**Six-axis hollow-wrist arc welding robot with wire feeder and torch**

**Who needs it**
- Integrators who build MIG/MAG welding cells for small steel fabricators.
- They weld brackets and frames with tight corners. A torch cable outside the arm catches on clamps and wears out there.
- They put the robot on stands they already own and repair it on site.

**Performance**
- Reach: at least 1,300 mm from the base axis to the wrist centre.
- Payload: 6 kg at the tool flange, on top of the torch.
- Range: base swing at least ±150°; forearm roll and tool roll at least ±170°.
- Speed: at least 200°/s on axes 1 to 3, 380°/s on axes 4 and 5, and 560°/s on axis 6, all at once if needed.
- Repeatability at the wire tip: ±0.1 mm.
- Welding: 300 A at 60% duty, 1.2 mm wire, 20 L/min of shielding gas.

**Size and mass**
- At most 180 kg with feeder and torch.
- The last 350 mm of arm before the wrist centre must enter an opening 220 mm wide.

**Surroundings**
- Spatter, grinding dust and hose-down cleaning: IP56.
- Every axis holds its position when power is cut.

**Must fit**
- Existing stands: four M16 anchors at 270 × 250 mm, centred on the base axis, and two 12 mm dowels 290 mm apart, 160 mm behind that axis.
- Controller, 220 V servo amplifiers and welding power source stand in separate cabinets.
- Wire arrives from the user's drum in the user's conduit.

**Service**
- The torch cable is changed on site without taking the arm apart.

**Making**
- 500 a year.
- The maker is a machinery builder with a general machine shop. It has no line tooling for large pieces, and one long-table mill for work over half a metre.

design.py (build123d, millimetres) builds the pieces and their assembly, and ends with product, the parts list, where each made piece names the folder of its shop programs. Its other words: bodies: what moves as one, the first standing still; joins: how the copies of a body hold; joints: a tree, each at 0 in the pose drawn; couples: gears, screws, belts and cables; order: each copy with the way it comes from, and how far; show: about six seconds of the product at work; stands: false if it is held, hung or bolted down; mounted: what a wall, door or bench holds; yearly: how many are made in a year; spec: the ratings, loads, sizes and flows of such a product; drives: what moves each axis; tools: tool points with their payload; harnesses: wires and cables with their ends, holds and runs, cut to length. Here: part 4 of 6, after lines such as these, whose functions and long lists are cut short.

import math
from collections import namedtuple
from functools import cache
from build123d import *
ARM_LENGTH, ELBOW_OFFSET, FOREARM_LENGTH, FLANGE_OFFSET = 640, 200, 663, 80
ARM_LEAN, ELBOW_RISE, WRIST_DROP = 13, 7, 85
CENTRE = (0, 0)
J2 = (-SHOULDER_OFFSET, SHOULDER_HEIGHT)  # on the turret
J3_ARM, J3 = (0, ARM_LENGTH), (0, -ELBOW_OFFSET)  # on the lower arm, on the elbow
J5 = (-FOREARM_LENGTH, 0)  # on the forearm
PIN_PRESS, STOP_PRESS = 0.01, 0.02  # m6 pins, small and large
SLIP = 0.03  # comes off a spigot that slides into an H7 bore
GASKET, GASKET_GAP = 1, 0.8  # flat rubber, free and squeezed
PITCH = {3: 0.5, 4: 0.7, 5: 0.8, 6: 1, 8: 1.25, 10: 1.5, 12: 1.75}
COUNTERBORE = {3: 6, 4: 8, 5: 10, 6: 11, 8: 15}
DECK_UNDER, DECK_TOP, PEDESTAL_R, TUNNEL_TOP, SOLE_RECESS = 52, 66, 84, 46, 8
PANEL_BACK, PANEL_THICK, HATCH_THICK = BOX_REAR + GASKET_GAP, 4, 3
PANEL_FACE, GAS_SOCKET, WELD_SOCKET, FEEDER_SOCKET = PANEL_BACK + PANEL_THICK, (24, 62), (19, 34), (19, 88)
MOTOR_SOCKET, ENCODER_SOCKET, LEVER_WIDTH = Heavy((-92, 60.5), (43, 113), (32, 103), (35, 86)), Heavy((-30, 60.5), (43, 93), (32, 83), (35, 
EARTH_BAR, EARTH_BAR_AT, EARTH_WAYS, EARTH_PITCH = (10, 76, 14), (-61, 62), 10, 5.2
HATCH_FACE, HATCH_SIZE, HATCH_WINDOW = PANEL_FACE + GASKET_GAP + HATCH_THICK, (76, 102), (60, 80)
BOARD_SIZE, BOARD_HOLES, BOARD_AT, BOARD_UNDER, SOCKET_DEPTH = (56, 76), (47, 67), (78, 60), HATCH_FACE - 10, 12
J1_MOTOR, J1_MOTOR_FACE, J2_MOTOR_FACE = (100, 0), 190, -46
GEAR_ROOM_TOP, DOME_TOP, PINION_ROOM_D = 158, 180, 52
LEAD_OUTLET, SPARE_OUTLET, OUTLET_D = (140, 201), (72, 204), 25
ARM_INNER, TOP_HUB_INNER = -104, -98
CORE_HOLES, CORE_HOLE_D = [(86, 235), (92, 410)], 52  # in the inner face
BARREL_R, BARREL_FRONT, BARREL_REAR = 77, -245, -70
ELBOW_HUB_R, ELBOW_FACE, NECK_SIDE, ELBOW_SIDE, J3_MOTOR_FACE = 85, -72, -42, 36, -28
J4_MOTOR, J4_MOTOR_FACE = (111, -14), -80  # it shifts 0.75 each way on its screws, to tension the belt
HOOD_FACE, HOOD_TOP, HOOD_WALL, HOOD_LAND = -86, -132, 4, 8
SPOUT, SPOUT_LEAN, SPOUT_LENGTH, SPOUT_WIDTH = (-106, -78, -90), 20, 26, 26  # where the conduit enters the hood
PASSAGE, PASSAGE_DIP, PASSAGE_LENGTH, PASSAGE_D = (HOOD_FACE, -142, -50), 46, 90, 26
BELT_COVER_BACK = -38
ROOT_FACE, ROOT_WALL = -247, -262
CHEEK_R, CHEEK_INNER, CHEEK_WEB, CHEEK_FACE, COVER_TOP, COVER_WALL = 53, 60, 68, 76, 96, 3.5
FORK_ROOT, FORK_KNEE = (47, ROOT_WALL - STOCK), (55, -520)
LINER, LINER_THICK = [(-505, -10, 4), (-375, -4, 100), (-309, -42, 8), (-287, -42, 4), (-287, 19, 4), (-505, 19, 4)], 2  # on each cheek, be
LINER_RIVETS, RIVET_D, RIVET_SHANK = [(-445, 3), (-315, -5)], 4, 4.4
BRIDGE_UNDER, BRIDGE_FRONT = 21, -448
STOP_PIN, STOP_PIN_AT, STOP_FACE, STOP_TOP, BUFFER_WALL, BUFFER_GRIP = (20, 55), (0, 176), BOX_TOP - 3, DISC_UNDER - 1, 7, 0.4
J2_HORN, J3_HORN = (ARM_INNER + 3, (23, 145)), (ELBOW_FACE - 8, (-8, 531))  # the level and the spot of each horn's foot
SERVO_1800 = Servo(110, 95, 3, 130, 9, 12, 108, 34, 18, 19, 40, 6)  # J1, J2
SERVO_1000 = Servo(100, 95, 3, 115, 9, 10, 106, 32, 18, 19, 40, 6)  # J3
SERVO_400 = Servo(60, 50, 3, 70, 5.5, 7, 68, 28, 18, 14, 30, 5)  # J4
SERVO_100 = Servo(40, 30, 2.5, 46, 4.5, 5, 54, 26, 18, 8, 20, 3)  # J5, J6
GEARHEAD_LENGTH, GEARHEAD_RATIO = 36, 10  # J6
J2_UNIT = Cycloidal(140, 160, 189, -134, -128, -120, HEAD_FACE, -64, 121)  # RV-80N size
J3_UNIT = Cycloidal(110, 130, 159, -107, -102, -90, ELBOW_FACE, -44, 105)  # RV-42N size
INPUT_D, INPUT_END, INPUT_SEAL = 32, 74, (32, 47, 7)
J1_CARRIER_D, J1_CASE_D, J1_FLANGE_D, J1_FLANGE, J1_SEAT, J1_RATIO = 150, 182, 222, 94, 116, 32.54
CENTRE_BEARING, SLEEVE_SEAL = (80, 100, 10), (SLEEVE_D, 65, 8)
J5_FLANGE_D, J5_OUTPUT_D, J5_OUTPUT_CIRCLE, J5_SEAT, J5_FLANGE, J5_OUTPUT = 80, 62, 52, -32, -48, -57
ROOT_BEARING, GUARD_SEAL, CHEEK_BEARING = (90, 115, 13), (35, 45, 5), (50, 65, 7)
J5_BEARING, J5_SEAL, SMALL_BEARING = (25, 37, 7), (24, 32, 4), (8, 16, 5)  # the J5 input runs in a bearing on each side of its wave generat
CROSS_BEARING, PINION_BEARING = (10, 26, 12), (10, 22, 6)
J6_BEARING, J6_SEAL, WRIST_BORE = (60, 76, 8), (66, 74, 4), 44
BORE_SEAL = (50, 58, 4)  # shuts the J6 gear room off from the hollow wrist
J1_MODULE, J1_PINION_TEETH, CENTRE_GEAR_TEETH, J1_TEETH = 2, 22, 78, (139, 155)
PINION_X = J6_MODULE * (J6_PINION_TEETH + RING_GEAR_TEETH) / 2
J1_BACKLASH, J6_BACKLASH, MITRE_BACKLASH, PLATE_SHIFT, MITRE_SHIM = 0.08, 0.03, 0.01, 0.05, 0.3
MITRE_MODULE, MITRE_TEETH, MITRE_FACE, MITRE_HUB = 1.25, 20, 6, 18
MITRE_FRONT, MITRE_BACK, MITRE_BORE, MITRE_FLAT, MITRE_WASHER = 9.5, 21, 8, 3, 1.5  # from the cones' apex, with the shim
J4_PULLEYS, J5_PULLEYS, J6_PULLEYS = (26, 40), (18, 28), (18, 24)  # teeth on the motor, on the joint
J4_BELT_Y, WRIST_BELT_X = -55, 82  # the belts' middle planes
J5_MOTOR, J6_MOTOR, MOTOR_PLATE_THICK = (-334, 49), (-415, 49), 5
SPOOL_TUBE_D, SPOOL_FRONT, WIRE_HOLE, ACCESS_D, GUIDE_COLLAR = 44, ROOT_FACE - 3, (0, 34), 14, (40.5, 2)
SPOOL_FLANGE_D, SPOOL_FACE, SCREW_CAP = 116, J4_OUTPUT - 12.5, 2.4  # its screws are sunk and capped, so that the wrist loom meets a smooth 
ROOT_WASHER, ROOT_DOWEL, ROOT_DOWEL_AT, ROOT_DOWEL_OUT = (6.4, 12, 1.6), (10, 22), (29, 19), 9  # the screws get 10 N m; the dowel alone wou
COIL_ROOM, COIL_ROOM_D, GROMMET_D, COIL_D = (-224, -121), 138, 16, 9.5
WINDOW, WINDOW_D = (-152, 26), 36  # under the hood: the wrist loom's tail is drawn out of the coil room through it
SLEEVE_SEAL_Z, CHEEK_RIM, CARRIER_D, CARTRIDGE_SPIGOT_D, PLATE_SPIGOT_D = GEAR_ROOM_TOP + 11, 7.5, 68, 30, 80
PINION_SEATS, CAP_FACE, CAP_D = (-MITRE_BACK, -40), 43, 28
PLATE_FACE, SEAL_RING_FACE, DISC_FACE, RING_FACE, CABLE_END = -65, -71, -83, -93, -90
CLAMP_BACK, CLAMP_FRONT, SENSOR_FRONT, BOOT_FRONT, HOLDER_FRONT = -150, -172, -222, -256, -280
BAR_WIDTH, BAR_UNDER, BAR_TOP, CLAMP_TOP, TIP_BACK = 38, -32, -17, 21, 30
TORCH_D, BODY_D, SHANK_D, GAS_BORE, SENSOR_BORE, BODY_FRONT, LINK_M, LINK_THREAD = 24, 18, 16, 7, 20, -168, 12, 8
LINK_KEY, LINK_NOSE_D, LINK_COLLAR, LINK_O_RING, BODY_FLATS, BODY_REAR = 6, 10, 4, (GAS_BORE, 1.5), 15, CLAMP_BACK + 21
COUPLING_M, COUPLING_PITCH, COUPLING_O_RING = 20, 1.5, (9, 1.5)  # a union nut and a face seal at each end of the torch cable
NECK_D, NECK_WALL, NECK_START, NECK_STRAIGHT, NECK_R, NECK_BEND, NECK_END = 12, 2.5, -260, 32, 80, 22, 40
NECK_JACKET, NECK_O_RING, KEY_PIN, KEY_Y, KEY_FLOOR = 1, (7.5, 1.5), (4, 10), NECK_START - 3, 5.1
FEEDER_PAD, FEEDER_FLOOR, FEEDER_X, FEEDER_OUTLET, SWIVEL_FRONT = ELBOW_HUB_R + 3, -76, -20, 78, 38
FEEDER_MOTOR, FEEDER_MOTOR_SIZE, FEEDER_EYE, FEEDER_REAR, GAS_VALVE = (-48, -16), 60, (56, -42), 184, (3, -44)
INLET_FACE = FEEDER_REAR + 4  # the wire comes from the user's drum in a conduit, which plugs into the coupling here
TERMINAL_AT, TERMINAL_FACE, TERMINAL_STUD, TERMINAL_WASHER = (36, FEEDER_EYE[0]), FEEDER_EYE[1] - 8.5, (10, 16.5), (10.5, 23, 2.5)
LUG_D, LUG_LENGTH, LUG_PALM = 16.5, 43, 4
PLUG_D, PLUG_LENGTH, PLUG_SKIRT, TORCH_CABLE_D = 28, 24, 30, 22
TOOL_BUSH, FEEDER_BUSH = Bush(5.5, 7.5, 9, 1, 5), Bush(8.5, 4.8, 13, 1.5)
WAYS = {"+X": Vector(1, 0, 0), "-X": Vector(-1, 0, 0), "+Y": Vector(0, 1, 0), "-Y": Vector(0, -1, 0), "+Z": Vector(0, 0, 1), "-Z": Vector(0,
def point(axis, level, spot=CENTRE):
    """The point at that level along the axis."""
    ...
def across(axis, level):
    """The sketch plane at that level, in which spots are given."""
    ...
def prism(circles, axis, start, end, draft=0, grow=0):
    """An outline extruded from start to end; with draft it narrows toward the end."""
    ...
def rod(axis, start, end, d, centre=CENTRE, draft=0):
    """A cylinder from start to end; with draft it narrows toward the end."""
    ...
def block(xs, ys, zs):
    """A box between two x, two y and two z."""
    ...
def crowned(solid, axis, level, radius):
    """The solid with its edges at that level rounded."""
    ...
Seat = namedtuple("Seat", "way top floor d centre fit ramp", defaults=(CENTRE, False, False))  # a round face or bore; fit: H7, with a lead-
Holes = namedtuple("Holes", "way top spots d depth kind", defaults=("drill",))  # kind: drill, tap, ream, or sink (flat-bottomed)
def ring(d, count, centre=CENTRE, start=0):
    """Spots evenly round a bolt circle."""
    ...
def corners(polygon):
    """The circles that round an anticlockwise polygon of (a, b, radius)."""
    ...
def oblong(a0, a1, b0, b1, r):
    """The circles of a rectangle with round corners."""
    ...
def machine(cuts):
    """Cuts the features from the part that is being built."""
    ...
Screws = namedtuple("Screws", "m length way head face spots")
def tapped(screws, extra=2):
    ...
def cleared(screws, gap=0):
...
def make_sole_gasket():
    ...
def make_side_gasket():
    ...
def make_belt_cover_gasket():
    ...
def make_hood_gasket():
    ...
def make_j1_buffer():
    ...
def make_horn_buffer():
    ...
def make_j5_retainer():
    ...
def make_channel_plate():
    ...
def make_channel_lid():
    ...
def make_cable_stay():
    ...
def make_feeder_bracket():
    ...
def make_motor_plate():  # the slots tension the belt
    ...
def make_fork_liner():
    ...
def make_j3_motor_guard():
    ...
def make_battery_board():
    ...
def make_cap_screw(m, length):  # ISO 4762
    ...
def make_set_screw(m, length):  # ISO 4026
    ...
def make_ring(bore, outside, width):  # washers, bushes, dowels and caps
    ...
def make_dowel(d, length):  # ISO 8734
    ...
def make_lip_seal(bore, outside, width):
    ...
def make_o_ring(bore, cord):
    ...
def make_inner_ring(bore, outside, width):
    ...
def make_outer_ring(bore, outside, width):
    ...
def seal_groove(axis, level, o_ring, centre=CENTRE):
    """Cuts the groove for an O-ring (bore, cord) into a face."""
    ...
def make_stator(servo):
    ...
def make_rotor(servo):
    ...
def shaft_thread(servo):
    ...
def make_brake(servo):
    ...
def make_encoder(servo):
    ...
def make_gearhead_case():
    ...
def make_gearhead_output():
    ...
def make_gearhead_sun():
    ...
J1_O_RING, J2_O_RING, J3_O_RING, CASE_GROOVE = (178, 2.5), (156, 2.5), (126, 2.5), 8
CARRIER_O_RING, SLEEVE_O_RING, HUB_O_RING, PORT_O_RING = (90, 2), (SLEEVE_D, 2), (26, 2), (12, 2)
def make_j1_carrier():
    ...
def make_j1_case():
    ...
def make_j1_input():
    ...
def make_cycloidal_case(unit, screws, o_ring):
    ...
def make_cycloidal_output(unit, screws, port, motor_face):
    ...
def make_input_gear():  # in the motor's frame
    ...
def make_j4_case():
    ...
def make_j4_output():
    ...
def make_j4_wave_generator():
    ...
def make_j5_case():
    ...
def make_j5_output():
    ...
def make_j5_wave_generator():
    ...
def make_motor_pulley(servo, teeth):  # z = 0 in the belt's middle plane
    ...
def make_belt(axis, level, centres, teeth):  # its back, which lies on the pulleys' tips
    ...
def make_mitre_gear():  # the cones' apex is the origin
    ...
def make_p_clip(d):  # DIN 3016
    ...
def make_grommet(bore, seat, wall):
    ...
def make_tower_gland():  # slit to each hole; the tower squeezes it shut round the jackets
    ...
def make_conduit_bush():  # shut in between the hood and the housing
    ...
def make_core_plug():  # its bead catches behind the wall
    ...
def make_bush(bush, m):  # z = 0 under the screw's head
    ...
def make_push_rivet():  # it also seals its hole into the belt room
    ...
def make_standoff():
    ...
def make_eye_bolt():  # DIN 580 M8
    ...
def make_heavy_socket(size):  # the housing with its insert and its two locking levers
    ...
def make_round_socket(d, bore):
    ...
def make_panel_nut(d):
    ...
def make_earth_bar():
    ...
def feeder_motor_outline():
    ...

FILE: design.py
def make_feeder():
    x, y = TERMINAL_AT
    with BuildPart() as feeder:
        add(prism(oblong(FEEDER_X - 36, FEEDER_X + 36, 100, 172, 5), "Z", FEEDER_FLOOR, FEEDER_FLOOR + 16))
        add(crowned(prism(corners([(72, -62, 4), (FEEDER_REAR, -62, 4), (FEEDER_REAR, 6, 14), (96, 14, 10), (72, -14, 6)]), "X", 18, -34), "X", -34, 3))
        add(crowned(prism([(152, -34, 31), (98, -38, 22)], "X", -30, -66), "X", -66, 5))  # worm gear case
        add(prism(feeder_motor_outline(), "Y", 160, FEEDER_MOTOR_SCREWS.face, grow=-1))
        add([rod("X", 16, 30, 28, (along_wire, z)) for along_wire in (116, 152) for z in (-14.5, 14.5)])  # feed rolls
        add(rod("Z", 0, 32, 14, (4, 100)))  # pressure screw
        add([rod("Y", FEEDER_OUTLET, 110, 26), rod("Y", 168, INLET_FACE, 20)])  # the torch cable's socket, the wire's inlet
        add(prism(oblong(-10, x + 15, y - 15, y + 26, 5), "Z", TERMINAL_FACE, TERMINAL_FACE - 7))  # welding terminal, bare under the lug only
        add(rod("Z", TERMINAL_FACE, TERMINAL_FACE + TERMINAL_STUD[1], TERMINAL_STUD[0], TERMINAL_AT))
        add(prism([(*FEEDER_EYE, 14), (92, -40, 12)], "X", -62, -54) - rod("X", -70, -50, LEAD_CLIPS[0].d, FEEDER_EYE))  # strain relief
        machine([tapped(FEEDER_SCREWS), tapped(FEEDER_MOTOR_SCREWS), Holes("+Y", FEEDER_REAR, [GAS_VALVE], 10, 10), Seat("-Y", 70, FEEDER_OUTLET, 28), Holes("-Y", FEEDER_OUTLET, [CENTRE], 20, 14),
                 Holes("+Y", INLET_FACE, [CENTRE], 10, 10), Holes("+Y", INLET_FACE, [CENTRE], 2, INLET_FACE - FEEDER_OUTLET)])
    return feeder.part


def make_feeder_motor():
    with BuildPart() as motor:
        add(crowned(prism(feeder_motor_outline(), "Y", FEEDER_MOTOR_SCREWS.face, FEEDER_MOTOR_SCREWS.head), "Y", FEEDER_MOTOR_SCREWS.head, 3))
        machine([cleared(FEEDER_MOTOR_SCREWS)])
    return motor.part


def make_gas_valve():  # a cartridge in the feeder's gas passage
    with BuildPart() as valve:
        add(crowned(rod("Y", FEEDER_REAR, FEEDER_REAR + 30, 24, GAS_VALVE), "Y", FEEDER_REAR + 30, 2))
        add([rod("Y", FEEDER_REAR, FEEDER_REAR + 38, 18, GAS_VALVE), rod("Y", FEEDER_REAR, FEEDER_REAR - 8, 10, GAS_VALVE)])
    return valve.part


def make_inlet_coupling():  # its sleeve latches the conduit's 10 mm nipple, and a funnel leads the wire on
    mouth = INLET_FACE + 36
    with BuildPart() as inlet:
        turn(Round("Y", INLET_FACE - 8, [(10, INLET_FACE), (15, mouth - 18), (19, mouth)], [(2, INLET_FACE + 8), (2, INLET_FACE + 16, 6), (10, mouth)]))
        with BuildSketch(across("Y", INLET_FACE + 7)):
            RegularPolygon(8, 6, major_radius=False)
            pierce([CENTRE], 10)
        extrude(amount=7)
    return inlet.part


def make_welding_lug():  # the four cores are crimped in its barrel together
    with BuildPart() as lug:
        add(prism([(0, 0, 11.5), (-18, 0, 6)], "Z", 0, LUG_PALM))
        add(crowned(rod("X", -LUG_LENGTH, -14, LUG_D, (0, FEEDER_EYE[1] - TERMINAL_FACE)), "X", -14, 3))
        add(rod("Z", 0, LUG_PALM, TERMINAL_WASHER[0]), mode=Mode.SUBTRACT)
    return lug.part


def make_hex_nut(d, flats, high):
    with BuildPart() as nut:
        with BuildSketch():
            RegularPolygon(flats / 2, 6, major_radius=False)
            pierce([CENTRE], d)
        extrude(amount=high)
    return nut.part


def make_terminal_boot():  # it grips the nut's corners
    room, washer = TERMINAL_STUD[1] + 1, LUG_PALM + TERMINAL_WASHER[2] + 0.5
    with BuildPart() as boot:
        add([crowned(rod("Z", 0, room + 3, 30), "Z", room + 3, 6), crowned(prism(oblong(-LUG_LENGTH, 0, -11, 11, 4), "Z", 0, room + 2), "Z", room + 2, 3)])
        add([rod("Z", 0, washer, 25), rod("Z", 0, room, 18), *(block((-LUG_LENGTH, x), (-9.5, 9.5), (0, top)) for x, top in ((-13, room), (0, washer)))], mode=Mode.SUBTRACT)
    return boot.part


def coupling(grip, inside):
    """An end of the torch cable, with its contact face on z = 0: a collar and a neck for the nut, then the moulded grip."""
    with BuildPart() as end:
        turn(Round("Z", 0, [(17, 3), (14, 7), *grip], inside))
        seal_groove("Z", 0, COUPLING_O_RING)
    return end.part


def make_cable_end():
    length = CABLE_END - BODY_REAR
    return coupling([(25, length - 18), (38, length)], [(GAS_BORE, length)])


def make_cable_plug():  # with its nut it passes the 31 bores of the arm, so the cable is changed as a whole; its skirt grips the jacket
    length = PLUG_LENGTH + PLUG_SKIRT
    return coupling([(PLUG_D, length)], [(GAS_BORE, PLUG_LENGTH), (PLUG_D - 3, length - 10), (TORCH_CABLE_D, length)])


def make_cable_nut(flats):
    with BuildPart() as nut:
        with BuildSketch(across("Z", 6)):
            RegularPolygon(flats / 2, 6, major_radius=False)
        extrude(amount=-14)
        add([rod("Z", 3, -8, COUPLING_M), rod("Z", 0, 6, 14.2)], mode=Mode.SUBTRACT)
    return nut.part


def make_shock_sensor():  # its front face tilts 10 degrees against springs and returns to its seat; drawn at rest, in one piece
    with BuildPart() as sensor:
        turn(Round("Y", SENSOR_FRONT, [(38, SENSOR_FRONT + 8), (43, CLAMP_FRONT), (TORCH_D - SLIP, CLAMP_FRONT + 2)], [(TORCH_D, SENSOR_FRONT + 8), (SENSOR_BORE, CLAMP_FRONT + 2)]))
        machine([tapped(SENSOR_SCREWS), tapped(INSULATOR_SCREWS), Holes("+Y", CLAMP_FRONT, SENSOR_DOWEL, 3, 5.5), Holes("-Y", SENSOR_FRONT, INSULATOR_DOWEL, 3, 5.5)])
    return sensor.part


def make_power_link():  # copper braid on a gas hose, jacketed; its collars seat on the ends of torch body and neck holder
    front, rear = (floor + way * 0.8 * LINK_O_RING[1] for floor, way in LINK_SEALS)
    hose = SENSOR_FRONT + LINK_COLLAR, BODY_FRONT - LINK_COLLAR
    with BuildPart() as link:
        turn(Round("Y", front, [(LINK_NOSE_D, SENSOR_FRONT - LINK_THREAD), (LINK_M, SENSOR_FRONT), (19, hose[0]), (15, hose[1]), (17, BODY_FRONT),
                                (LINK_M, BODY_FRONT + LINK_THREAD), (LINK_NOSE_D, rear)]))
        with BuildSketch(across("Y", rear)):
            RegularPolygon(LINK_KEY / 2, 6, major_radius=False)
        extrude(amount=rear - front, mode=Mode.SUBTRACT)
        add(rod("Y", *hose, GAS_BORE), mode=Mode.SUBTRACT)
    return link.part

def make_neck_sleeve():
    return swan_tube(NECK_D + 2 * NECK_JACKET, NECK_D, HOLDER_FRONT, TIP_HOLDER.start)


def make_cable_swivel():  # the cable's end turns in it without limit, so J4 and J6 don't wind the cable up; drawn in one piece
    return turned(Round("Y", SWIVEL_FRONT, [(COUPLING_M, SWIVEL_FRONT + 11), (34, FEEDER_OUTLET - 8), (26, FEEDER_OUTLET), (20, FEEDER_OUTLET + 12)], [(GAS_BORE, FEEDER_OUTLET + 12)]))


def make_neck_liner():  # it leads the wire to the contact tip; the gas passes its nipple's flats
    rear = TORCH_BODY.outside[-1][1]
    tube = swan_tube(4, 1.6, rear, TIP_BACK)
    with BuildPart() as liner:
        add(tube)
        with BuildSketch(across("Y", rear)):
            Circle(3.45)
            Rectangle(8, 4.2, mode=Mode.INTERSECT)
            pierce([CENTRE], 3)
        extrude(amount=6)
    return liner.part


def make_contact_tip():
    return turned(Round("Z", TIP_BACK, [(6, 38), (8, 60), (8, 68, 5)], [(1.3, 68)]))


def make_nozzle():  # its skirt covers the tip holder and laps the neck's sleeve
    return turned(Round("Z", TIP_HOLDER.start - 2, [(18, 60), (18, 72, 16)], [(15.4, 6), (12, 18), (14, 72)]))


# ================================================================ where everything stands
GROUND = Location()
ARM = Pos(0, *J2) * Rot(-ARM_LEAN, 0, 0)
ARM_TOP = ARM * Pos(0, *J3_ARM)
ELBOW_HUB = ARM_TOP * Rot(-ELBOW_RISE, 0, 0)
ELBOW = ELBOW_HUB * Pos(0, 0, ELBOW_OFFSET)  # the forearm's frame too
SHOULDER, FORK_END = Pos(0, *J2), ELBOW * Pos(0, *J5)
WRIST = FORK_END * Rot(WRIST_DROP, 0, 0)


def on(way, level, spot=CENTRE, toward=0):
    """A place on a face: z along way, x toward that angle among the face's spots."""
    return Plane(point(way, level, spot), x_dir=point(way, 0, ring(2, 1, start=toward)[0]), z_dir=WAYS[way]).location


def clip_place(frame, clip):
    return frame * on(clip.way, clip.level, clip.spot, clip.side)


MOTORS = {
    "J1": (on("-Z", J1_MOTOR_FACE, J1_MOTOR, 180), SERVO_1800),
    "J2": (on("-X", J2_MOTOR_FACE, J2, 90), SERVO_1800),
    "J3": (ELBOW * on("-X", J3_MOTOR_FACE, J3, 180), SERVO_1000),
    "J4": (ELBOW * on("+Y", J4_MOTOR_FACE, J4_MOTOR), SERVO_400),
    "J5": (ELBOW * on("-X", -CHEEK_WEB, J5_MOTOR, 90), SERVO_100),
    "J6": (ELBOW * on("+X", CHEEK_WEB - GEARHEAD_LENGTH, J6_MOTOR, -90), SERVO_100)}
M1, M2, M3, M4, M5, M6 = (place for place, servo in MOTORS.values())
GEARHEAD = M6 * Pos(0, 0, GEARHEAD_LENGTH)
J4_DRIVER = M4 * Pos(0, 0, J4_BELT_Y - J4_MOTOR_FACE)
WRIST_DRIVERS = [place * Pos(0, 0, WRIST_BELT_X - CHEEK_WEB) for place in (M5, GEARHEAD)]
PULLEY_SET_SCREWS = [place * on("+X", servo.shaft / 2 + 0.4 * servo.key + 6) for place, servo in zip([J4_DRIVER, *WRIST_DRIVERS], (SERVO_400, SERVO_100, SERVO_100))]
PINION_TURN, MITRE_TURN = 180 / J1_PINION_TEETH, 180 / MITRE_TEETH  # a tooth of one wheel stands in a gap of the other
MITRES = [WRIST * on("+X", PINION_X, toward=90 + MITRE_TURN), WRIST * on("-Y", 0, (PINION_X, 0), 90)]
PINION_BEARINGS = [WRIST * on(way, level, (PINION_X, 0)) for way, level in zip(("-Y", "+Y"), PINION_SEATS)]
NOZZLE = WRIST * Pos(0, NECK_START - NECK_STRAIGHT, -NECK_R) * Rot(NECK_BEND, 0, 0) * on("-Y", -NECK_END, (0, NECK_R))
FORK_SLOPE = (FORK_KNEE[0] - FORK_ROOT[0]) / (FORK_ROOT[1] - FORK_KNEE[1])
LINER_PLACES = [ELBOW * Pos(s * FORK_ROOT[0], FORK_ROOT[1]) * Rot(0, 0, s * math.degrees(math.atan(FORK_SLOPE))) * Pos(-s * LINER_THICK / 2, -FORK_ROOT[1]) for s in (1, -1)]
RIVET_PLACES = [ELBOW * on(way, s * (FORK_ROOT[0] - LINER_THICK + FORK_SLOPE * (FORK_ROOT[1] - y - RIVET_D)), (y, z)) for way, s in (("-X", 1), ("+X", -1)) for y, z in LINER_RIVETS]
TORCH_JOINT, SWIVEL_JOINT = WRIST * on("+Y", BODY_REAR), ELBOW * on("-Y", SWIVEL_FRONT)
TERMINAL = ELBOW * on("+Z", TERMINAL_FACE, TERMINAL_AT)
WINDOW_BUSH, COIL_BUSH = ELBOW * on("+X", HOOD_FACE + 4, WINDOW), ELBOW * on("+Y", SPOOL_FRONT + 2, WIRE_HOLE)
PASSAGE_BUSH, CONDUIT_BUSH = ELBOW * Pos(PASSAGE) * Rot(0, 90 + PASSAGE_DIP, 0) * Pos(0, 0, 11), ELBOW * spout().location * Pos(0, 0, -SPOUT_LENGTH / 2)
HUBS = [(ARM, J2_UNIT, J2_PORT), (ARM_TOP, J3_UNIT, J3_PORT)]
PORTS = [*(frame * on("+X", unit.output, port) for frame, unit, port in HUBS), on("+Z", DECK_TOP, J1_PORT)]
GREASE_PLUGS = [on("+X", J1_DRAIN.top - 1, *J1_DRAIN.spots), on("+Z", J1_PLUG.top + J1_PLUG.depth, *J1_PLUG.spots), on("+X", J2_VENT.top, *J2_VENT.spots),
                *(ARM * on("-X", plug.top, *plug.spots) for plug in (J2_PLUG, J3_PLUG)), ELBOW * on("+X", J3_VENT.top, *J3_VENT.spots)]
BOARD = on("-Y", BOARD_UNDER, BOARD_AT)
CONDUIT_CLIP_PLACES = [clip_place(GROUND, CHANNEL_CLIP), *(clip_place(ARM, clip) for clip in ARM_CLIPS), clip_place(GROUND, STAY_CLIPS[0])]
SMALL_CLIP_PLACES = [*(clip_place(ARM, clip) for clip in HOSE_CLIPS), clip_place(ELBOW, BRACKET_CLIP), clip_place(GROUND, GAS_CLIP)]
LEAD_CLIP_PLACES = [*(clip_place(ARM, clip) for clip in LEAD_CLIPS), clip_place(GROUND, STAY_CLIPS[1])]
# Each link's earth screws: the body that carries them, and its frame.
EARTHS = {"turret": ("turret", GROUND, TURRET_EARTH), "arm": ("lower arm", ARM, ARM_EARTH), "elbow": ("elbow", ELBOW, ELBOW_EARTHS[0]),
          "coil": ("elbow", ELBOW, ELBOW_EARTHS[1]), "forearm": ("forearm", ELBOW, FOREARM_EARTH)}

# Each set of cap screws: the body that carries it, and its frame.
FASTENINGS = {
    "sole": ("base", GROUND, SOLE_SCREWS), "panel": ("base", GROUND, PANEL_SCREWS), "sockets": ("base", GROUND, SOCKET_SCREWS), "board": ("base", GROUND, BOARD_SCREWS),
    "J1 carrier": ("base", GROUND, J1_CARRIER_SCREWS), "sleeve": ("base", GROUND, SLEEVE_SCREWS),
    **{f"base clip {k}": ("base", GROUND, clip_screws(clip)) for k, clip in enumerate((BASE_CLIP, WELD_CLIP, GAS_CLIP))}, "hatch": ("base", GROUND, HATCH_SCREWS),
    "J2 input": ("J2 rotor", M2, INPUT_SCREW), "J3 input": ("J3 rotor", M3, INPUT_SCREW), "bracket clip": ("elbow", ELBOW, clip_screws(BRACKET_CLIP)),
    "J1 case": ("turret", GROUND, J1_CASE_SCREWS), "J1 motor": ("turret", GROUND, J1_MOTOR_SCREWS), "J2 motor": ("turret", GROUND, J2_MOTOR_SCREWS),
    "J2 case": ("turret", SHOULDER, J2_CASE_SCREWS), "channel": ("turret", GROUND, CHANNEL_SCREWS), "lid": ("turret", GROUND, LID_SCREWS),
    "channel clip": ("turret", GROUND, clip_screws(CHANNEL_CLIP)), "stay": ("turret", GROUND, STAY_SCREWS),
    **{f"stay clip {k}": ("turret", GROUND, clip_screws(clip)) for k, clip in enumerate(STAY_CLIPS)},
    "centre gear": ("J1 input", GROUND, CENTRE_GEAR_SCREWS), "J1 pinion": ("J1 rotor", GROUND, Screws(6, 16, "-Z", PINION_WASHER_Z - 2, PINION_WASHER_Z + 1, [J1_MOTOR])),
    "J2 hub": ("lower arm", ARM, J2_HUB_SCREWS), "J3 hub": ("lower arm", ARM_TOP, J3_HUB_SCREWS),
    **{f"arm clip {k}": ("lower arm", ARM, clip_screws(clip)) for k, clip in enumerate([*ARM_CLIPS, *LEAD_CLIPS, *HOSE_CLIPS])},
    "J3 case": ("elbow", ELBOW_HUB, J3_CASE_SCREWS), "J3 motor": ("elbow", ELBOW, J3_MOTOR_SCREWS), "guard": ("elbow", ELBOW_HUB, GUARD_SCREWS),
    "J4 case": ("elbow", ELBOW, J4_CASE_SCREWS), "J4 motor": ("elbow", ELBOW, J4_MOTOR_SCREWS), "belt cover": ("elbow", ELBOW, BELT_COVER_SCREWS),
    "hood": ("elbow", ELBOW, HOOD_SCREWS), "hub boss": ("elbow", ELBOW, HUB_BOSS_SCREW), "feeder bracket": ("elbow", ELBOW, FEEDER_BRACKET_SCREWS), "feeder": ("elbow", ELBOW, FEEDER_SCREWS),
    "neck clip": ("elbow", ELBOW, clip_screws(NECK_CLIP)), "feeder motor": ("elbow", ELBOW, FEEDER_MOTOR_SCREWS), "J4 pulley": ("J4 input", ELBOW, J4_PULLEY_SCREWS),
    "spool": ("forearm", ELBOW, SPOOL_SCREWS), "root": ("forearm", ELBOW, ROOT_SCREWS), "right cover": ("forearm", ELBOW, RIGHT_COVER_SCREWS),
    "left cover": ("forearm", ELBOW, LEFT_COVER_SCREWS), "J5 plate": ("forearm", ELBOW, J5_PLATE_SCREWS), "J6 plate": ("forearm", ELBOW, J6_PLATE_SCREWS),
    "J5 motor": ("forearm", ELBOW, J5_MOTOR_SCREWS), "gearhead": ("forearm", ELBOW, GEARHEAD_SCREWS), "J6 motor": ("forearm", ELBOW, J6_MOTOR_SCREWS),
    "J5 output": ("forearm", FORK_END, J5_OUTPUT_SCREWS), "J5 carrier": ("forearm", FORK_END, CARRIER_SCREWS), "J5 pulley": ("J5 input", FORK_END, J5_PULLEY_SCREWS),
    "J5 retainer": ("forearm", FORK_END, RETAINER_SCREWS),
    "J5 case": ("wrist", WRIST, J5_CASE_SCREWS), "cartridge": ("wrist", WRIST, CARTRIDGE_SCREWS), "bearing plate": ("wrist", WRIST, J6_PLATE_CORNER_SCREWS),
    "seal ring": ("wrist", WRIST, SEAL_RING_SCREWS),
    "first mitre": ("J6 cross shaft", MITRES[0], MITRE_SCREW), "second mitre": ("J6 pinion", MITRES[1], MITRE_SCREW),
    "flange": ("flange", WRIST, FLANGE_SCREWS), "tool": ("flange", WRIST, TOOL_SCREWS), "sensor": ("flange", WRIST, SENSOR_SCREWS), "insulator": ("flange", WRIST, INSULATOR_SCREWS),
    "neck": ("flange", WRIST, NECK_SCREW)}

SCREW_PLACES, SCREW_COPIES = {}, {}
for fastening, (_, frame, fitted) in FASTENINGS.items():
    places = SCREW_PLACES.setdefault((fitted.m, fitted.length), [])
    SCREW_COPIES[fastening] = [f"Screw M{fitted.m}x{fitted.length}-{len(places) + k + 1}" for k in range(len(fitted.spots))]
    places += [frame * on(fitted.way, fitted.head, spot) for spot in fitted.spots]


def cap_screws(m, length):
    return [place * make_cap_screw(m, length) for place in SCREW_PLACES[m, length]]


if __name__ == "__main__":
    assembly = Compound(children=[
        GROUND * make_base(),  # Base-1
        GROUND * make_sole_plate(),  # Sole plate-1
        GROUND * make_sole_gasket(),  # Sole gasket-1
        GROUND * make_panel_gasket(),  # Panel gasket-1
        GROUND * make_connector_panel(),  # Connector panel-1
        on("+Y", PANEL_FACE, MOTOR_SOCKET.at) * make_heavy_socket(MOTOR_SOCKET),  # Motor socket-1
        on("+Y", PANEL_FACE, ENCODER_SOCKET.at) * make_heavy_socket(ENCODER_SOCKET),  # Encoder socket-1
        on("+Y", PANEL_FACE, WELD_SOCKET) * make_round_socket(24, 13),  # Welding socket-1
        on("+Y", PANEL_FACE, FEEDER_SOCKET) * make_round_socket(20, 17),  # Feeder socket-1
        on("+Y", PANEL_FACE, GAS_SOCKET) * make_round_socket(12, 8),  # Gas union-1
        on("-Y", PANEL_BACK, WELD_SOCKET) * make_panel_nut(24),  # Welding socket nut-1
        on("-Y", PANEL_BACK, FEEDER_SOCKET) * make_panel_nut(20),  # Feeder socket nut-1
        on("-Y", PANEL_BACK, GAS_SOCKET) * make_panel_nut(12),  # Gas union nut-1
        *[on(screws.way, screws.face, spot) * make_ring(4.3, 8, 1) for screws in (BASE_EARTH, EARTH_BAR_SCREWS) for spot in screws.spots],  # Earth lock washer
        on("-Z", BASE_EARTH.head, *BASE_EARTH.spots) * make_cap_screw(BASE_EARTH.m, BASE_EARTH.length),  # Base earth screw-1
        on("-Y", PANEL_BACK - 1, EARTH_BAR_AT) * make_earth_bar(),  # Earth bar-1
        *[on("-Y", EARTH_BAR_SCREWS.head, spot) * make_cap_screw(*EARTH_BAR_SCREWS[:2]) for spot in EARTH_BAR_SCREWS.spots],  # Earth screw
        *[frame * on(screw.way, screw.face, *screw.spots) * make_ring(6.4, 11, 2) for _, frame, screw in EARTHS.values()],  # Link earth washer
        *[frame * on(screw.way, screw.head, *screw.spots) * make_cap_screw(*screw[:2]) for _, frame, screw in EARTHS.values()],  # Link earth screw
        GROUND * make_hatch_gasket(),  # Hatch gasket-1
        GROUND * make_battery_hatch(),  # Battery hatch-1
        *[on("-Y", HATCH_FACE, spot) * make_standoff() for spot in BOARD_SCREWS.spots],  # Standoff
        BOARD * make_battery_board(),  # Battery board-1
        on("-Z", STOP_TOP, STOP_PIN_AT) * make_ring(0, STOP_PIN[0] + STOP_PRESS, STOP_PIN[1]),  # Stop pin-1
        on("+Z", STOP_FACE, STOP_PIN_AT) * make_j1_buffer(),  # J1 buffer-1
        GROUND * make_j1_sleeve(),  # J1 sleeve-1
        GROUND * make_j1_carrier(),  # J1 reducer carrier-1
        GROUND * make_j1_case(),  # J1 reducer case-1
        GROUND * make_j1_input(),  # J1 reducer input-1
        on("+Z", DECK_TOP + 0.8) * make_o_ring(*CARRIER_O_RING),  # Carrier O-ring-1
        on("+Z", J1_SEAT + CASE_GROOVE) * make_o_ring(*J1_O_RING),  # J1 O-ring-1
        on("+Z", DECK_UNDER + 1.3) * make_o_ring(*SLEEVE_O_RING),  # Sleeve O-ring-1
        GROUND * make_cable_tower(),  # Cable tower-1
        GROUND * make_tower_gland(),  # Tower gland-1
        GROUND * make_cable_stay(),  # Cable stay-1
        GROUND * make_centre_gear(),  # Centre gear-1
        on("+Z", GEAR_ROOM_TOP) * make_inner_ring(*CENTRE_BEARING),  # Centre bearing inner-1
        on("+Z", GEAR_ROOM_TOP) * make_outer_ring(*CENTRE_BEARING),  # Centre bearing outer-1
        on("+Z", SLEEVE_SEAL_Z) * make_lip_seal(*SLEEVE_SEAL),  # Sleeve seal-1
        GROUND * make_turret(),  # Turret-1
        on("+Z", 0, J1_MOTOR, 180 - PINION_TURN) * make_j1_pinion(),  # J1 pinion-1
        on("-Z", PINION_WASHER_Z, J1_MOTOR) * make_ring(6.6, 22, 2),  # Pinion washer-1
        M1 * make_stator(SERVO_1800),  # J1 stator-1
        M1 * Rot(0, 0, PINION_TURN) * make_rotor(SERVO_1800),  # J1 rotor-1
        M1 * make_brake(SERVO_1800),  # J1 brake-1
        M1 * make_encoder(SERVO_1800),  # J1 encoder-1
        M2 * make_stator(SERVO_1800),  # J2 stator-1
        M2 * make_rotor(SERVO_1800),  # J2 rotor-1
        M2 * make_brake(SERVO_1800),  # J2 brake-1
        M2 * make_encoder(SERVO_1800),  # J2 encoder-1
        M3 * make_stator(SERVO_1000),  # J3 stator-1
        M3 * make_rotor(SERVO_1000),  # J3 rotor-1
        M3 * make_brake(SERVO_1000),  # J3 brake-1
        M3 * make_encoder(SERVO_1000),  # J3 encoder-1
        M4 * make_stator(SERVO_400),  # J4 stator-1
        M4 * make_rotor(SERVO_400),  # J4 rotor-1
        M4 * make_brake(SERVO_400),  # J4 brake-1
        M4 * make_encoder(SERVO_400),  # J4 encoder-1
        M5 * make_stator(SERVO_100),  # J5 stator-1
        M5 * make_rotor(SERVO_100),  # J5 rotor-1
        M5 * make_brake(SERVO_100),  # J5 brake-1
        M5 * make_encoder(SERVO_100),  # J5 encoder-1
        M6 * make_stator(SERVO_100),  # J6 stator-1
        M6 * make_rotor(SERVO_100),  # J6 rotor-1
        M6 * make_brake(SERVO_100),  # J6 brake-1
        M6 * make_encoder(SERVO_100),  # J6 encoder-1
        GROUND * make_channel_plate(),  # Channel plate-1
        GROUND * make_channel_lid(),  # Channel lid-1
        on("-X", CHANNEL_SCREWS.head, LEAD_OUTLET) * make_grommet(LEAD_CLIPS[0].d, OUTLET_D, 3),  # Lead grommet-1
        on("-X", CHANNEL_SCREWS.head, SPARE_OUTLET) * make_grommet(0, OUTLET_D, 3),  # Blind grommet-1
        *[on("+Z", eye.face, *eye.spots) * make_eye_bolt() for eye in (EYE_BOLT, FAR_EYE)],  # Eye bolt
        on("+Z", SHOULDER_EYE.face, *SHOULDER_EYE.spots) * make_set_screw(8, 8),  # Shoulder plug-1
        SHOULDER * make_cycloidal_case(J2_UNIT, J2_CASE_SCREWS, J2_O_RING),  # J2 reducer case-1
        ARM * make_cycloidal_output(J2_UNIT, J2_HUB_SCREWS, J2_PORT, J2_MOTOR_FACE),  # J2 reducer output-1
        M2 * make_input_gear(),  # J2 reducer input-1
        SHOULDER * on("+X", J2_UNIT.seat + CASE_GROOVE) * make_o_ring(*J2_O_RING),  # J2 O-ring-1
        *[frame * on("+X", unit.output + 0.8) * make_o_ring(*HUB_O_RING) for frame, unit, port in HUBS],  # Hub O-ring
        *[place * Pos(0, 0, 0.8) * make_o_ring(*PORT_O_RING) for place in PORTS],  # Port O-ring
        *[place * on("-Z", 4 + INPUT_SEAL[2]) * make_lip_seal(*INPUT_SEAL) for place in (M2, M3)],  # Input seal
        ARM * make_lower_arm(),  # Lower arm-1
        *[ARM * on("+X", ARM_INNER, spot) * make_core_plug() for spot in CORE_HOLES],  # Core plug
        *[ARM * on("+X", *horn) * make_horn_buffer() for horn in (J2_HORN, J3_HORN)],  # Horn buffer
        *[place * make_set_screw(8, 8) for place in GREASE_PLUGS],  # Grease plug
        ELBOW_HUB * make_cycloidal_case(J3_UNIT, J3_CASE_SCREWS, J3_O_RING),  # J3 reducer case-1
        ARM_TOP * make_cycloidal_output(J3_UNIT, J3_HUB_SCREWS, J3_PORT, J3_MOTOR_FACE),  # J3 reducer output-1
        M3 * make_input_gear(),  # J3 reducer input-1
        ELBOW_HUB * on("+X", J3_UNIT.seat + CASE_GROOVE) * make_o_ring(*J3_O_RING),  # J3 O-ring-1
        ELBOW * make_elbow_housing(),  # Elbow housing-1
        ELBOW_HUB * make_j3_motor_guard(),  # J3 motor guard-1
        ELBOW * make_hood(),  # Hood-1
        ELBOW * make_hood_gasket(),  # Hood gasket-1
        ELBOW * make_conduit_bush(),  # Conduit bush-1
        PASSAGE_BUSH * make_ring(NECK_CLIP.d, PASSAGE_D + 0.6, 12),  # Passage bush-1
        WINDOW_BUSH * make_ring(COIL_D, WINDOW_D + 0.6, 12),  # Window bush-1
        COIL_BUSH * make_ring(COIL_D, GROMMET_D + 0.4, 12),  # Coil bush-1
        ELBOW * make_j4_case(),  # J4 reducer case-1
        ELBOW * make_j4_output(),  # J4 reducer output-1
        ELBOW * make_j4_wave_generator(),  # J4 wave generator-1
        ELBOW * make_j4_pulley(),  # J4 pulley-1

        J4_DRIVER * make_motor_pulley(SERVO_400, J4_PULLEYS[0]),  # J4 motor pulley-1
        ELBOW * make_belt("Y", J4_BELT_Y, (J4_MOTOR, CENTRE), J4_PULLEYS),  # J4 belt-1
        ELBOW * make_belt_cover(),  # Belt cover-1
        ELBOW * make_belt_cover_gasket(),  # Belt cover gasket-1
        ELBOW * on("+Y", BELT_COVER_BACK) * make_lip_seal(*GUARD_SEAL),  # Guard seal-1
        ELBOW * make_j4_spool(),  # J4 spool-1
        *[ELBOW * on("+Y", SPOOL_FACE, spot) * make_ring(0, COUNTERBORE[SPOOL_SCREWS.m] + 0.4, SCREW_CAP) for spot in SPOOL_SCREWS.spots],  # Spool cap
        ELBOW * on("+Y", SPOOL_FRONT - ROOT_DOWEL_OUT, ROOT_DOWEL_AT) * make_dowel(ROOT_DOWEL[0] + STOP_PRESS, ROOT_DOWEL[1]),  # Root dowel-1
        *[ELBOW * on("-Y", ROOT_WALL, spot) * make_ring(*ROOT_WASHER) for spot in ROOT_SCREWS.spots],  # Root washer
        ELBOW * make_guard_tube(),  # Guard tube-1
        ELBOW * on("+Y", BARREL_FRONT + 1) * make_inner_ring(*ROOT_BEARING),  # Root bearing inner-1
        ELBOW * on("+Y", BARREL_FRONT + 1) * make_outer_ring(*ROOT_BEARING),  # Root bearing outer-1
        ELBOW * make_forearm(),  # Forearm-1
        ELBOW * make_cable_guide(),  # Cable guide-1
        *[place * make_fork_liner() for place in LINER_PLACES],  # Fork liner
        *[place * make_push_rivet() for place in RIVET_PLACES],  # Push rivet
        *[ELBOW * on("+Y", BRIDGE_FRONT, spot) * make_ring(0, ACCESS_D, 6) for spot in ROOT_SCREWS.spots[:2]],  # Access plug
        ELBOW * make_left_cover(),  # Left cover-1
        ELBOW * make_right_cover(),  # Right cover-1
        *[ELBOW * Pos(x, 0, 0) * make_side_gasket() for x in (0, -2 * CHEEK_FACE - GASKET)],  # Side gasket
        *[ELBOW * Pos(x, *spot) * make_motor_plate() for x, spot in ((-CHEEK_WEB - MOTOR_PLATE_THICK, J5_MOTOR), (CHEEK_WEB, J6_MOTOR))],  # Motor plate
        GEARHEAD * Rot(0, 0, 90) * make_gearhead_case(),  # J6 gearhead case-1
        GEARHEAD * make_gearhead_output(),  # J6 gearhead output-1
        GEARHEAD * make_gearhead_sun(),  # J6 gearhead sun-1
        *[place * make_motor_pulley(SERVO_100, J5_PULLEYS[0]) for place in WRIST_DRIVERS],  # Wrist motor pulley
        *[place * make_set_screw(4, 6) for place in PULLEY_SET_SCREWS],  # Pulley set screw
        ELBOW * make_belt("X", -WRIST_BELT_X, (J5_MOTOR, J5), J5_PULLEYS),  # J5 belt-1
        ELBOW * make_belt("X", WRIST_BELT_X, (J6_MOTOR, J5), J6_PULLEYS),  # J6 belt-1
        FORK_END * make_j5_pulley(),  # J5 pulley-1
        FORK_END * make_j5_carrier(),  # J5 carrier-1
        FORK_END * on("-X", J5_SEAL_X + J5_SEAL[2]) * make_lip_seal(*J5_SEAL),  # J5 seal-1
        FORK_END * on("+X", CARRIER.start) * make_inner_ring(*J5_BEARING),  # J5 bearing inner-1
        FORK_END * on("+X", CARRIER.start) * make_outer_ring(*J5_BEARING),  # J5 bearing outer-1
        FORK_END * make_j5_retainer(),  # J5 retainer-1
        WRIST * on("+X", J5_SEAT) * make_ring(8, 10.6, 5),  # Small bearing inner-1
        WRIST * on("+X", J5_SEAT) * make_ring(11, 16, 5),  # Small bearing outer-1
        WRIST * make_j5_case(),  # J5 reducer case-1
        FORK_END * make_j5_output(),  # J5 reducer output-1
        FORK_END * make_j5_wave_generator(),  # J5 wave generator-1
        WRIST * make_wrist_body(),  # Wrist body-1
        WRIST * on("+Z", J6_PLUG.top + 3, *J6_PLUG.spots) * make_set_screw(6, 10),  # Wrist grease plug-1
        WRIST * on("-Y", CAP_FACE, (PINION_X, 0)) * make_ring(0, CAP_D, 5),  # Sealing cap-1
        WRIST * make_bevel_cartridge(),  # Bevel cartridge-1
        WRIST * on("-X", CHEEK_WEB) * make_inner_ring(*CHEEK_BEARING),  # Cheek bearing inner-1
        WRIST * on("-X", CHEEK_WEB) * make_outer_ring(*CHEEK_BEARING),  # Cheek bearing outer-1
        WRIST * on("+X", MITRE_X) * make_inner_ring(*CROSS_BEARING),  # Cross bearing inner-1
        WRIST * on("+X", MITRE_X) * make_outer_ring(*CROSS_BEARING),  # Cross bearing outer-1
        *[place * make_inner_ring(*PINION_BEARING) for place in PINION_BEARINGS],  # Pinion bearing inner
        *[place * make_outer_ring(*PINION_BEARING) for place in PINION_BEARINGS],  # Pinion bearing outer
        PINION_BEARINGS[0] * make_pinion_spacer(),  # Pinion spacer-1
        *[place * on("-Z", MITRE_BACK) * make_ring(MITRE_BORE, 14, MITRE_SHIM) for place in MITRES],  # Mitre shim
        WRIST * Rot(MITRE_TURN, 0, 0) * make_j6_pulley_shaft(),  # J6 pulley shaft-1
        *[place * make_mitre_gear() for place in MITRES],  # Mitre gear
        *[place * Pos(0, 0, MITRE_FRONT - MITRE_WASHER) * make_ring(3.2, 8, MITRE_WASHER) for place in MITRES],  # Mitre washer
        WRIST * Pos(PINION_X, 0, 0) * make_j6_pinion(),  # J6 pinion-1
        WRIST * make_j6_ring_gear(),  # J6 ring gear-1
        WRIST * make_bearing_plate(),  # Bearing plate-1
        WRIST * on("+Y", PLATE_FACE) * make_inner_ring(*J6_BEARING),  # J6 bearing inner-1
        WRIST * on("+Y", PLATE_FACE) * make_outer_ring(*J6_BEARING),  # J6 bearing outer-1
        WRIST * make_seal_ring(),  # Seal ring-1
        WRIST * on("+Y", SEAL_RING_FACE) * make_lip_seal(*J6_SEAL),  # J6 seal-1
        WRIST * on("+Y", GEAR_FLOOR) * make_lip_seal(*BORE_SEAL),  # Bore seal-1
        WRIST * make_tool_flange(),  # Tool flange-1
        WRIST * on("-Y", 7 - FLANGE_OFFSET, *TOOL_DOWEL) * make_ring(0, 4 + PIN_PRESS, 16),  # Tool dowel-1
        WRIST * make_insulating_disc(),  # Insulating disc-1
        WRIST * make_torch_bracket(),  # Torch bracket-1
        *[WRIST * on("-Y", TOOL_SCREWS.head, spot) * make_bush(TOOL_BUSH, TOOL_SCREWS.m) for spot in TOOL_SCREWS.spots],  # Tool bush
        WRIST * make_body_insulator(),  # Body insulator-1
        WRIST * on("+Z", (TORCH_D - SLIP) / 2 + 8, *TORCH_SET_SCREW.spots) * make_set_screw(8, 8),  # Torch set screw-1
        WRIST * make_torch_body(),  # Torch body-1
        TORCH_JOINT * make_cable_end(),  # Torch cable end-1
        TORCH_JOINT * make_cable_nut(27),  # Torch cable nut-1
        WRIST * make_joint_sleeve(),  # Joint sleeve-1
        SWIVEL_JOINT * make_cable_plug(),  # Torch cable plug-1
        SWIVEL_JOINT * make_cable_nut(24),  # Torch plug nut-1
        *[place * Pos(0, 0, 0.4 * COUPLING_O_RING[1]) * make_o_ring(*COUPLING_O_RING) for place in (TORCH_JOINT, SWIVEL_JOINT)],  # Coupling O-ring
        *[WRIST * on("+Y", floor + way * 0.4 * LINK_O_RING[1]) * make_o_ring(*LINK_O_RING) for floor, way in LINK_SEALS],  # Link O-ring
        WRIST * make_shock_sensor(),  # Shock sensor-1
        *[WRIST * place * make_ring(0, 3 + PIN_PRESS, 10) for place in (on("+Y", CLAMP_FRONT - 5.5, *SENSOR_DOWEL), on("-Y", SENSOR_FRONT + 5.5, *INSULATOR_DOWEL))],  # Sensor dowel
        WRIST * make_power_link(),  # Power link-1
        WRIST * make_neck_insulator(),  # Neck insulator-1
        WRIST * make_torch_boot(),  # Torch boot-1
        WRIST * make_neck_holder(),  # Neck holder-1
        WRIST * make_holder_cover(),  # Holder cover-1
        WRIST * make_swan_neck(),  # Swan neck-1
        WRIST * on("+Z", KEY_FLOOR + 0.1, (0, KEY_Y)) * make_ring(0, KEY_PIN[0] + PIN_PRESS, KEY_PIN[1]),  # Key pin-1
        WRIST * on("+Y", NECK_START + 0.4 * NECK_O_RING[1]) * make_o_ring(*NECK_O_RING),  # Neck O-ring-1
        WRIST * make_neck_sleeve(),  # Neck sleeve-1
        WRIST * make_neck_liner(),  # Neck liner-1
        NOZZLE * make_tip_holder(),  # Tip holder-1
        NOZZLE * make_contact_tip(),  # Contact tip-1
        NOZZLE * make_nozzle(),  # Gas nozzle-1
        ELBOW * make_feeder_bracket(),  # Feeder bracket-1
        ELBOW * make_feeder_insulator(),  # Feeder insulator-1
        *[ELBOW * on("-Z", FEEDER_SCREWS.head, spot) * make_bush(FEEDER_BUSH, FEEDER_SCREWS.m) for spot in FEEDER_SCREWS.spots],  # Feeder bush
        ELBOW * make_feeder(),  # Wire feeder-1
        ELBOW * make_feeder_motor(),  # Feeder motor-1
        ELBOW * make_gas_valve(),  # Gas valve-1
        ELBOW * make_cable_swivel(),  # Cable swivel-1
        ELBOW * make_swivel_cover(),  # Swivel cover-1
        ELBOW * make_inlet_coupling(),  # Inlet coupling-1
        TERMINAL * make_welding_lug(),  # Welding lug-1
        TERMINAL * Pos(0, 0, LUG_PALM) * make_ring(*TERMINAL_WASHER),  # Terminal washer-1
        TERMINAL * Pos(0, 0, LUG_PALM + TERMINAL_WASHER[2]) * make_hex_nut(TERMINAL_STUD[0], 16, 8.4),  # Terminal nut-1
        TERMINAL * make_terminal_boot(),  # Terminal boot-1
        clip_place(GROUND, BASE_CLIP) * make_p_clip(BASE_CLIP.d),  # Trunk clip-1
        clip_place(GROUND, WELD_CLIP) * make_p_clip(WELD_CLIP.d),  # Weld clip-1
        *[place * make_p_clip(CHANNEL_CLIP.d) for place in CONDUIT_CLIP_PLACES],  # Conduit clip
        *[place * make_p_clip(LEAD_CLIPS[0].d) for place in LEAD_CLIP_PLACES],  # Lead clip
        *[place * make_p_clip(GAS_CLIP.d) for place in SMALL_CLIP_PLACES],  # Small clip
        clip_place(ELBOW, NECK_CLIP) * make_p_clip(NECK_CLIP.d),  # Neck clip-1
        *cap_screws(3, 6),  # Screw M3x6
        *cap_screws(3, 8),  # Screw M3x8
        *cap_screws(3, 12),  # Screw M3x12
        *cap_screws(3, 16),  # Screw M3x16
        *cap_screws(3, 20),  # Screw M3x20
        *cap_screws(3, 22),  # Screw M3x22
        *cap_screws(3, 35),  # Screw M3x35
        *cap_screws(4, 8),  # Screw M4x8
        *cap_screws(4, 10),  # Screw M4x10
        *cap_screws(4, 12),  # Screw M4x12
        *cap_screws(4, 16),  # Screw M4x16
        *cap_screws(4, 20),  # Screw M4x20
        *cap_screws(4, 25),  # Screw M4x25
        *cap_screws(4, 30),  # Screw M4x30
        *cap_screws(4, 35),  # Screw M4x35
        *cap_screws(4, 45),  # Screw M4x45
        *cap_screws(5, 10),  # Screw M5x10
        *cap_screws(5, 12),  # Screw M5x12
        *cap_screws(5, 16),  # Screw M5x16
        *cap_screws(5, 35),  # Screw M5x35
        *cap_screws(6, 16),  # Screw M6x16
        *cap_screws(6, 20),  # Screw M6x20
        *cap_screws(6, 25),  # Screw M6x25
        *cap_screws(6, 30),  # Screw M6x30
        *cap_screws(6, 40),  # Screw M6x40
        *cap_screws(8, 20),  # Screw M8x20
        *cap_screws(8, 25),  # Screw M8x25
        *cap_screws(8, 30),  # Screw M8x30
        *cap_screws(8, 35),  # Screw M8x35
        *cap_screws(10, 30),  # Screw M10x30
        *cap_screws(10, 40),  # Screw M10x40
    ])


# ================================================================ the product
def at(frame, *local):
    return [round(v, 3) for v in (frame * Pos(*local)).position]


def toward(frame, way):
    local = WAYS[way] if isinstance(way, str) else Vector(way).normalized()
    return [round(v, 6) for v in (frame * Pos(local)).position - frame.position]


def first(*names):
    return [f"{name}-1" for name in names]


def copies(name, *numbers):
    return [f"{name}-{n}" for n in numbers]


def thread(axis, start, end, d, pitch, spot=CENTRE, male=False):
    return {"male": male, "d": d, "pitch": pitch, "from": list(point(axis, start, spot)), "to": list(point(axis, end, spot))}


def threads(*tapped_holes):
    return [thread(h.way, h.top, h.top - (h.depth if h.way[0] == "+" else -h.depth), h.d, PITCH[h.d], spot) for h in tapped_holes for spot in h.spots]


def bought(name, grams, finish="steel", material="steel", threaded=()):
    return {"bought": name, "grams": grams, "finish": finish, "material": material, **({"threads": threaded} if threaded else {})}


def rubber(name, grams):
    return bought(name, grams, "black rubber", "rubber NBR")


BLUE, BLACK, GREY = "#1668f2 paint", "#1e1e20 paint", "#48484a paint"
ALLOY, CAST_ALLOY, GEAR_STEEL = "aluminium 6061-T6", "aluminium A356", "case-hardening steel 16MnCr5"
MADE = {
    "Base": ("cast iron", BLUE), "Turret": ("ductile iron", BLUE), "Lower arm": ("ductile iron", BLUE),
    **dict.fromkeys(["Elbow housing", "Hood", "Belt cover", "Forearm", "Left cover", "Right cover", "Wrist body"], (CAST_ALLOY, BLUE)),
    **dict.fromkeys(["Centre gear", "J1 pinion", "J6 pinion"], (GEAR_STEEL, "steel")), **dict.fromkeys(["J6 ring gear", "J6 pulley shaft"], ("alloy steel 42CrMo4", "steel")),
    **dict.fromkeys(["J1 sleeve", "Guard tube", "J5 carrier", "J5 pulley", "Bevel cartridge", "Pinion spacer"], ("steel C45", "steel")),
    **dict.fromkeys(["Bearing plate", "Seal ring", "Tool flange"], ("steel C45", "nickel")),
    **dict.fromkeys(["J4 pulley", "Torch bracket"], (ALLOY, "aluminium")), "J4 spool": ("aluminium 7075-T6", "aluminium"),
    **dict.fromkeys(["Channel plate", "Channel lid", "Feeder bracket"], ("mild steel S235", GREY)), **dict.fromkeys(["Connector panel", "Battery hatch"], ("mild steel S235", BLUE)),
    **dict.fromkeys(["Sole plate", "Motor plate", "J5 retainer"], ("mild steel S235", "zinc steel")),
    **dict.fromkeys(["Torch body", "Neck holder", "Tip holder"], ("brass C360", "copper")), "Swan neck": ("copper", "copper"), **dict.fromkeys(["Torch boot", "Joint sleeve", "Swivel cover", "Holder cover"], ("silicone", "black rubber")),
    **dict.fromkeys(["J3 motor guard", "Cable guide"], ("acetal (POM)", "black plastic")),
    **dict.fromkeys(["Insulating disc", "Feeder insulator", "Body insulator", "Neck insulator"], ("phenolic laminate", "#d8cfb4 plastic")),
    **dict.fromkeys(["Panel gasket", "Hatch gasket", "Side gasket", "Belt cover gasket", "Hood gasket"], ("rubber NBR", "black rubber")), "Battery board": ("FR4", "green plastic"),
    **dict.fromkeys(["Sole gasket", "J1 buffer"], ("rubber NBR", "black rubber")), "Horn buffer": ("rubber NBR", "#1250c8 plastic"), "Cable tower": (ALLOY, BLUE),
    "Cable stay": ("mild steel S235", GREY), "Fork liner": ("acetal (POM)", "black plastic")}

SERVO_NAMES = {  # power, rated torque, rated current, grams
    "J1": ("1.8 kW", 5.7, 9, 6400), "J2": ("1.8 kW", 5.7, 9, 6400), "J3": ("1 kW", 3.2, 5.5, 4500),
    "J4": ("400 W", 1.27, 2.6, 1600), "J5": ("100 W", 0.32, 1.1, 620), "J6": ("100 W", 0.32, 1.1, 620)}
J1_REDUCER, J2_REDUCER, J3_REDUCER = "hollow cycloidal reducer RV-50C 32.54:1 490 N m", "cycloidal reducer RV-80N size 121:1 784 N m", "cycloidal reducer RV-42N 105:1 412 N m"
J4_REDUCER, J5_REDUCER = "hollow strain wave reducer size 32, 50:1, 76 N m", "strain wave reducer size 17, 50:1, 16 N m"
J6_REDUCER, TORCH_COUPLING, TORCH_PLUG = "planetary gearbox 40 mm 10:1, 3 arcmin", "torch cable coupling 350 A", "keyed torch cable plug 350 A with two sensor contacts"
NUT_THREAD = [thread("Z", -8, 2, COUPLING_M, COUPLING_PITCH)]

pieces = {name: {"folder": name.lower().replace(" ", "_"), "material": material, "finish": finish} for name, (material, finish) in MADE.items()}
pieces["Holder cover"]["flexible"] = True  # it is stretched over the gas nozzle and drawn along the neck
for axis, (power, torque, amps, grams) in SERVO_NAMES.items():
    name = f"{axis} AC servo motor 220 V {power} {torque} N m, {5000 if torque > 3 else 6000} rpm at most, with 24 V brake and absolute encoder"
    pieces |= {f"{axis} stator": bought(name, round(0.6 * grams), BLACK), f"{axis} rotor": bought(name, round(0.2 * grams), threaded=threads(*shaft_thread(MOTORS[axis][1]))),
               f"{axis} brake": bought(name, round(0.16 * grams), BLACK), f"{axis} encoder": bought(name, round(0.04 * grams), BLACK)}
for bearing, name, grams in (("Centre", "ball bearing 6816 C3 80x100x10", 150), ("Root", "ball bearing 6818-2RS C3 90x115x13", 280), ("Cheek", "ball bearing 6810-2RS C3 50x65x7", 50),
                             ("J6", "crossed roller bearing RA6008 60x76x8", 90), ("J5", "ball bearing 6805-2RS 25x37x7", 22), ("Small", "BEARING 688", 4),
                             ("Cross", "double-row angular contact ball bearing 3000-2RS 10x26x12", 26), ("Pinion", "ball bearing 6900-2RS 10x22x6", 10)):
    pieces |= {f"{bearing} bearing {ring_name}": bought(name, grams / 2) for ring_name in ("inner", "outer")}
for socket, name, d in (("Welding socket", "insulated welding panel socket 35-70, 400 A, with screw clamp", 24), ("Feeder socket", "round panel connector, 8 pins, 5 A", 20), ("Gas union", "bulkhead union for 8 mm hose", 12)):
    pieces |= {socket: bought(name, d * d // 6, "nickel", "brass", [thread("Z", 0, -SOCKET_DEPTH, d, 1, male=True)]),
               f"{socket} nut": bought(f"panel nut M{d}x1", d // 3, "nickel", "brass", [thread("Z", 0, 4, d, 1)])}
pieces |= {f"Screw M{m}x{length}": {"bought": f"ISO4762 M{m}x{length}", "finish": "blackened steel"} for m, length in SCREW_PLACES}
pieces |= {
    "J1 reducer carrier": bought(J1_REDUCER, 8700, threaded=threads(tapped(J1_CARRIER_SCREWS))), "J1 reducer case": bought(J1_REDUCER, 5200),
    "J1 reducer input": bought(J1_REDUCER, 700, threaded=threads(tapped(CENTRE_GEAR_SCREWS))),
    "J2 reducer output": bought(J2_REDUCER, 6400, threaded=threads(tapped(J2_HUB_SCREWS))), "J2 reducer case": bought(J2_REDUCER, 2900), "J2 reducer input": bought(J2_REDUCER, 350),
    "J3 reducer output": bought(J3_REDUCER, 4200, threaded=threads(tapped(J3_HUB_SCREWS))), "J3 reducer case": bought(J3_REDUCER, 2100, "nickel"), "J3 reducer input": bought(J3_REDUCER, 350),
    "J4 reducer output": bought(J4_REDUCER, 1300, threaded=threads(tapped(SPOOL_SCREWS))), "J4 reducer case": bought(J4_REDUCER, 1350),
    "J4 wave generator": bought(J4_REDUCER, 450, threaded=threads(tapped(J4_PULLEY_SCREWS, 1))),
    "J5 reducer output": bought(J5_REDUCER, 260, threaded=threads(tapped(J5_OUTPUT_SCREWS, 1))), "J5 reducer case": bought(J5_REDUCER, 260),
    "J5 wave generator": bought(J5_REDUCER, 100, threaded=threads(tapped(J5_PULLEY_SCREWS))),
    "J6 gearhead case": bought(J6_REDUCER, 200, threaded=threads(Holes("-Z", -GEARHEAD_LENGTH, ring(SERVO_100.circle, 2, start=135), 4, 9))),
    "J6 gearhead output": bought(J6_REDUCER, 60), "J6 gearhead sun": bought(J6_REDUCER, 25),
    "J4 motor pulley": bought("timing pulley HTD 5M 26 teeth, bore 14, keyed", 35, "aluminium", "aluminium", [thread("X", 9.2, 18, 4, 0.7)]),
    "Wrist motor pulley": bought("timing pulley HTD 5M 18 teeth, bore 8, keyed", 17, "aluminium", "aluminium", [thread("X", 5.4, 11.5, 4, 0.7)]),
    **{f"{axis} belt": bought(f"timing belt HTD {length}-5M-9", length // 28, "black rubber", "rubber CR") for axis, length in (("J4", 390), ("J5", 780), ("J6", 610))},
    "Mitre gear": bought("carburised, lapped mitre bevel gear module 1.25, 20 teeth, D bore 8", 24), "Mitre shim": bought("shim ring DIN 988 8x14, 0.1 to 0.5 as needed", 0.3),
    "Mitre washer": bought("hardened washer 3.2x8x1.5", 0.5), "Pinion washer": bought("washer DIN 440 M6 6.6x22x2", 5),
    **{name: rubber("radial shaft seal {}x{}x{} NBR".format(*size), size[1] // 4)
       for name, size in (("Sleeve seal", SLEEVE_SEAL), ("Input seal", INPUT_SEAL), ("Guard seal", GUARD_SEAL), ("J5 seal", J5_SEAL), ("J6 seal", J6_SEAL), ("Bore seal", BORE_SEAL))},
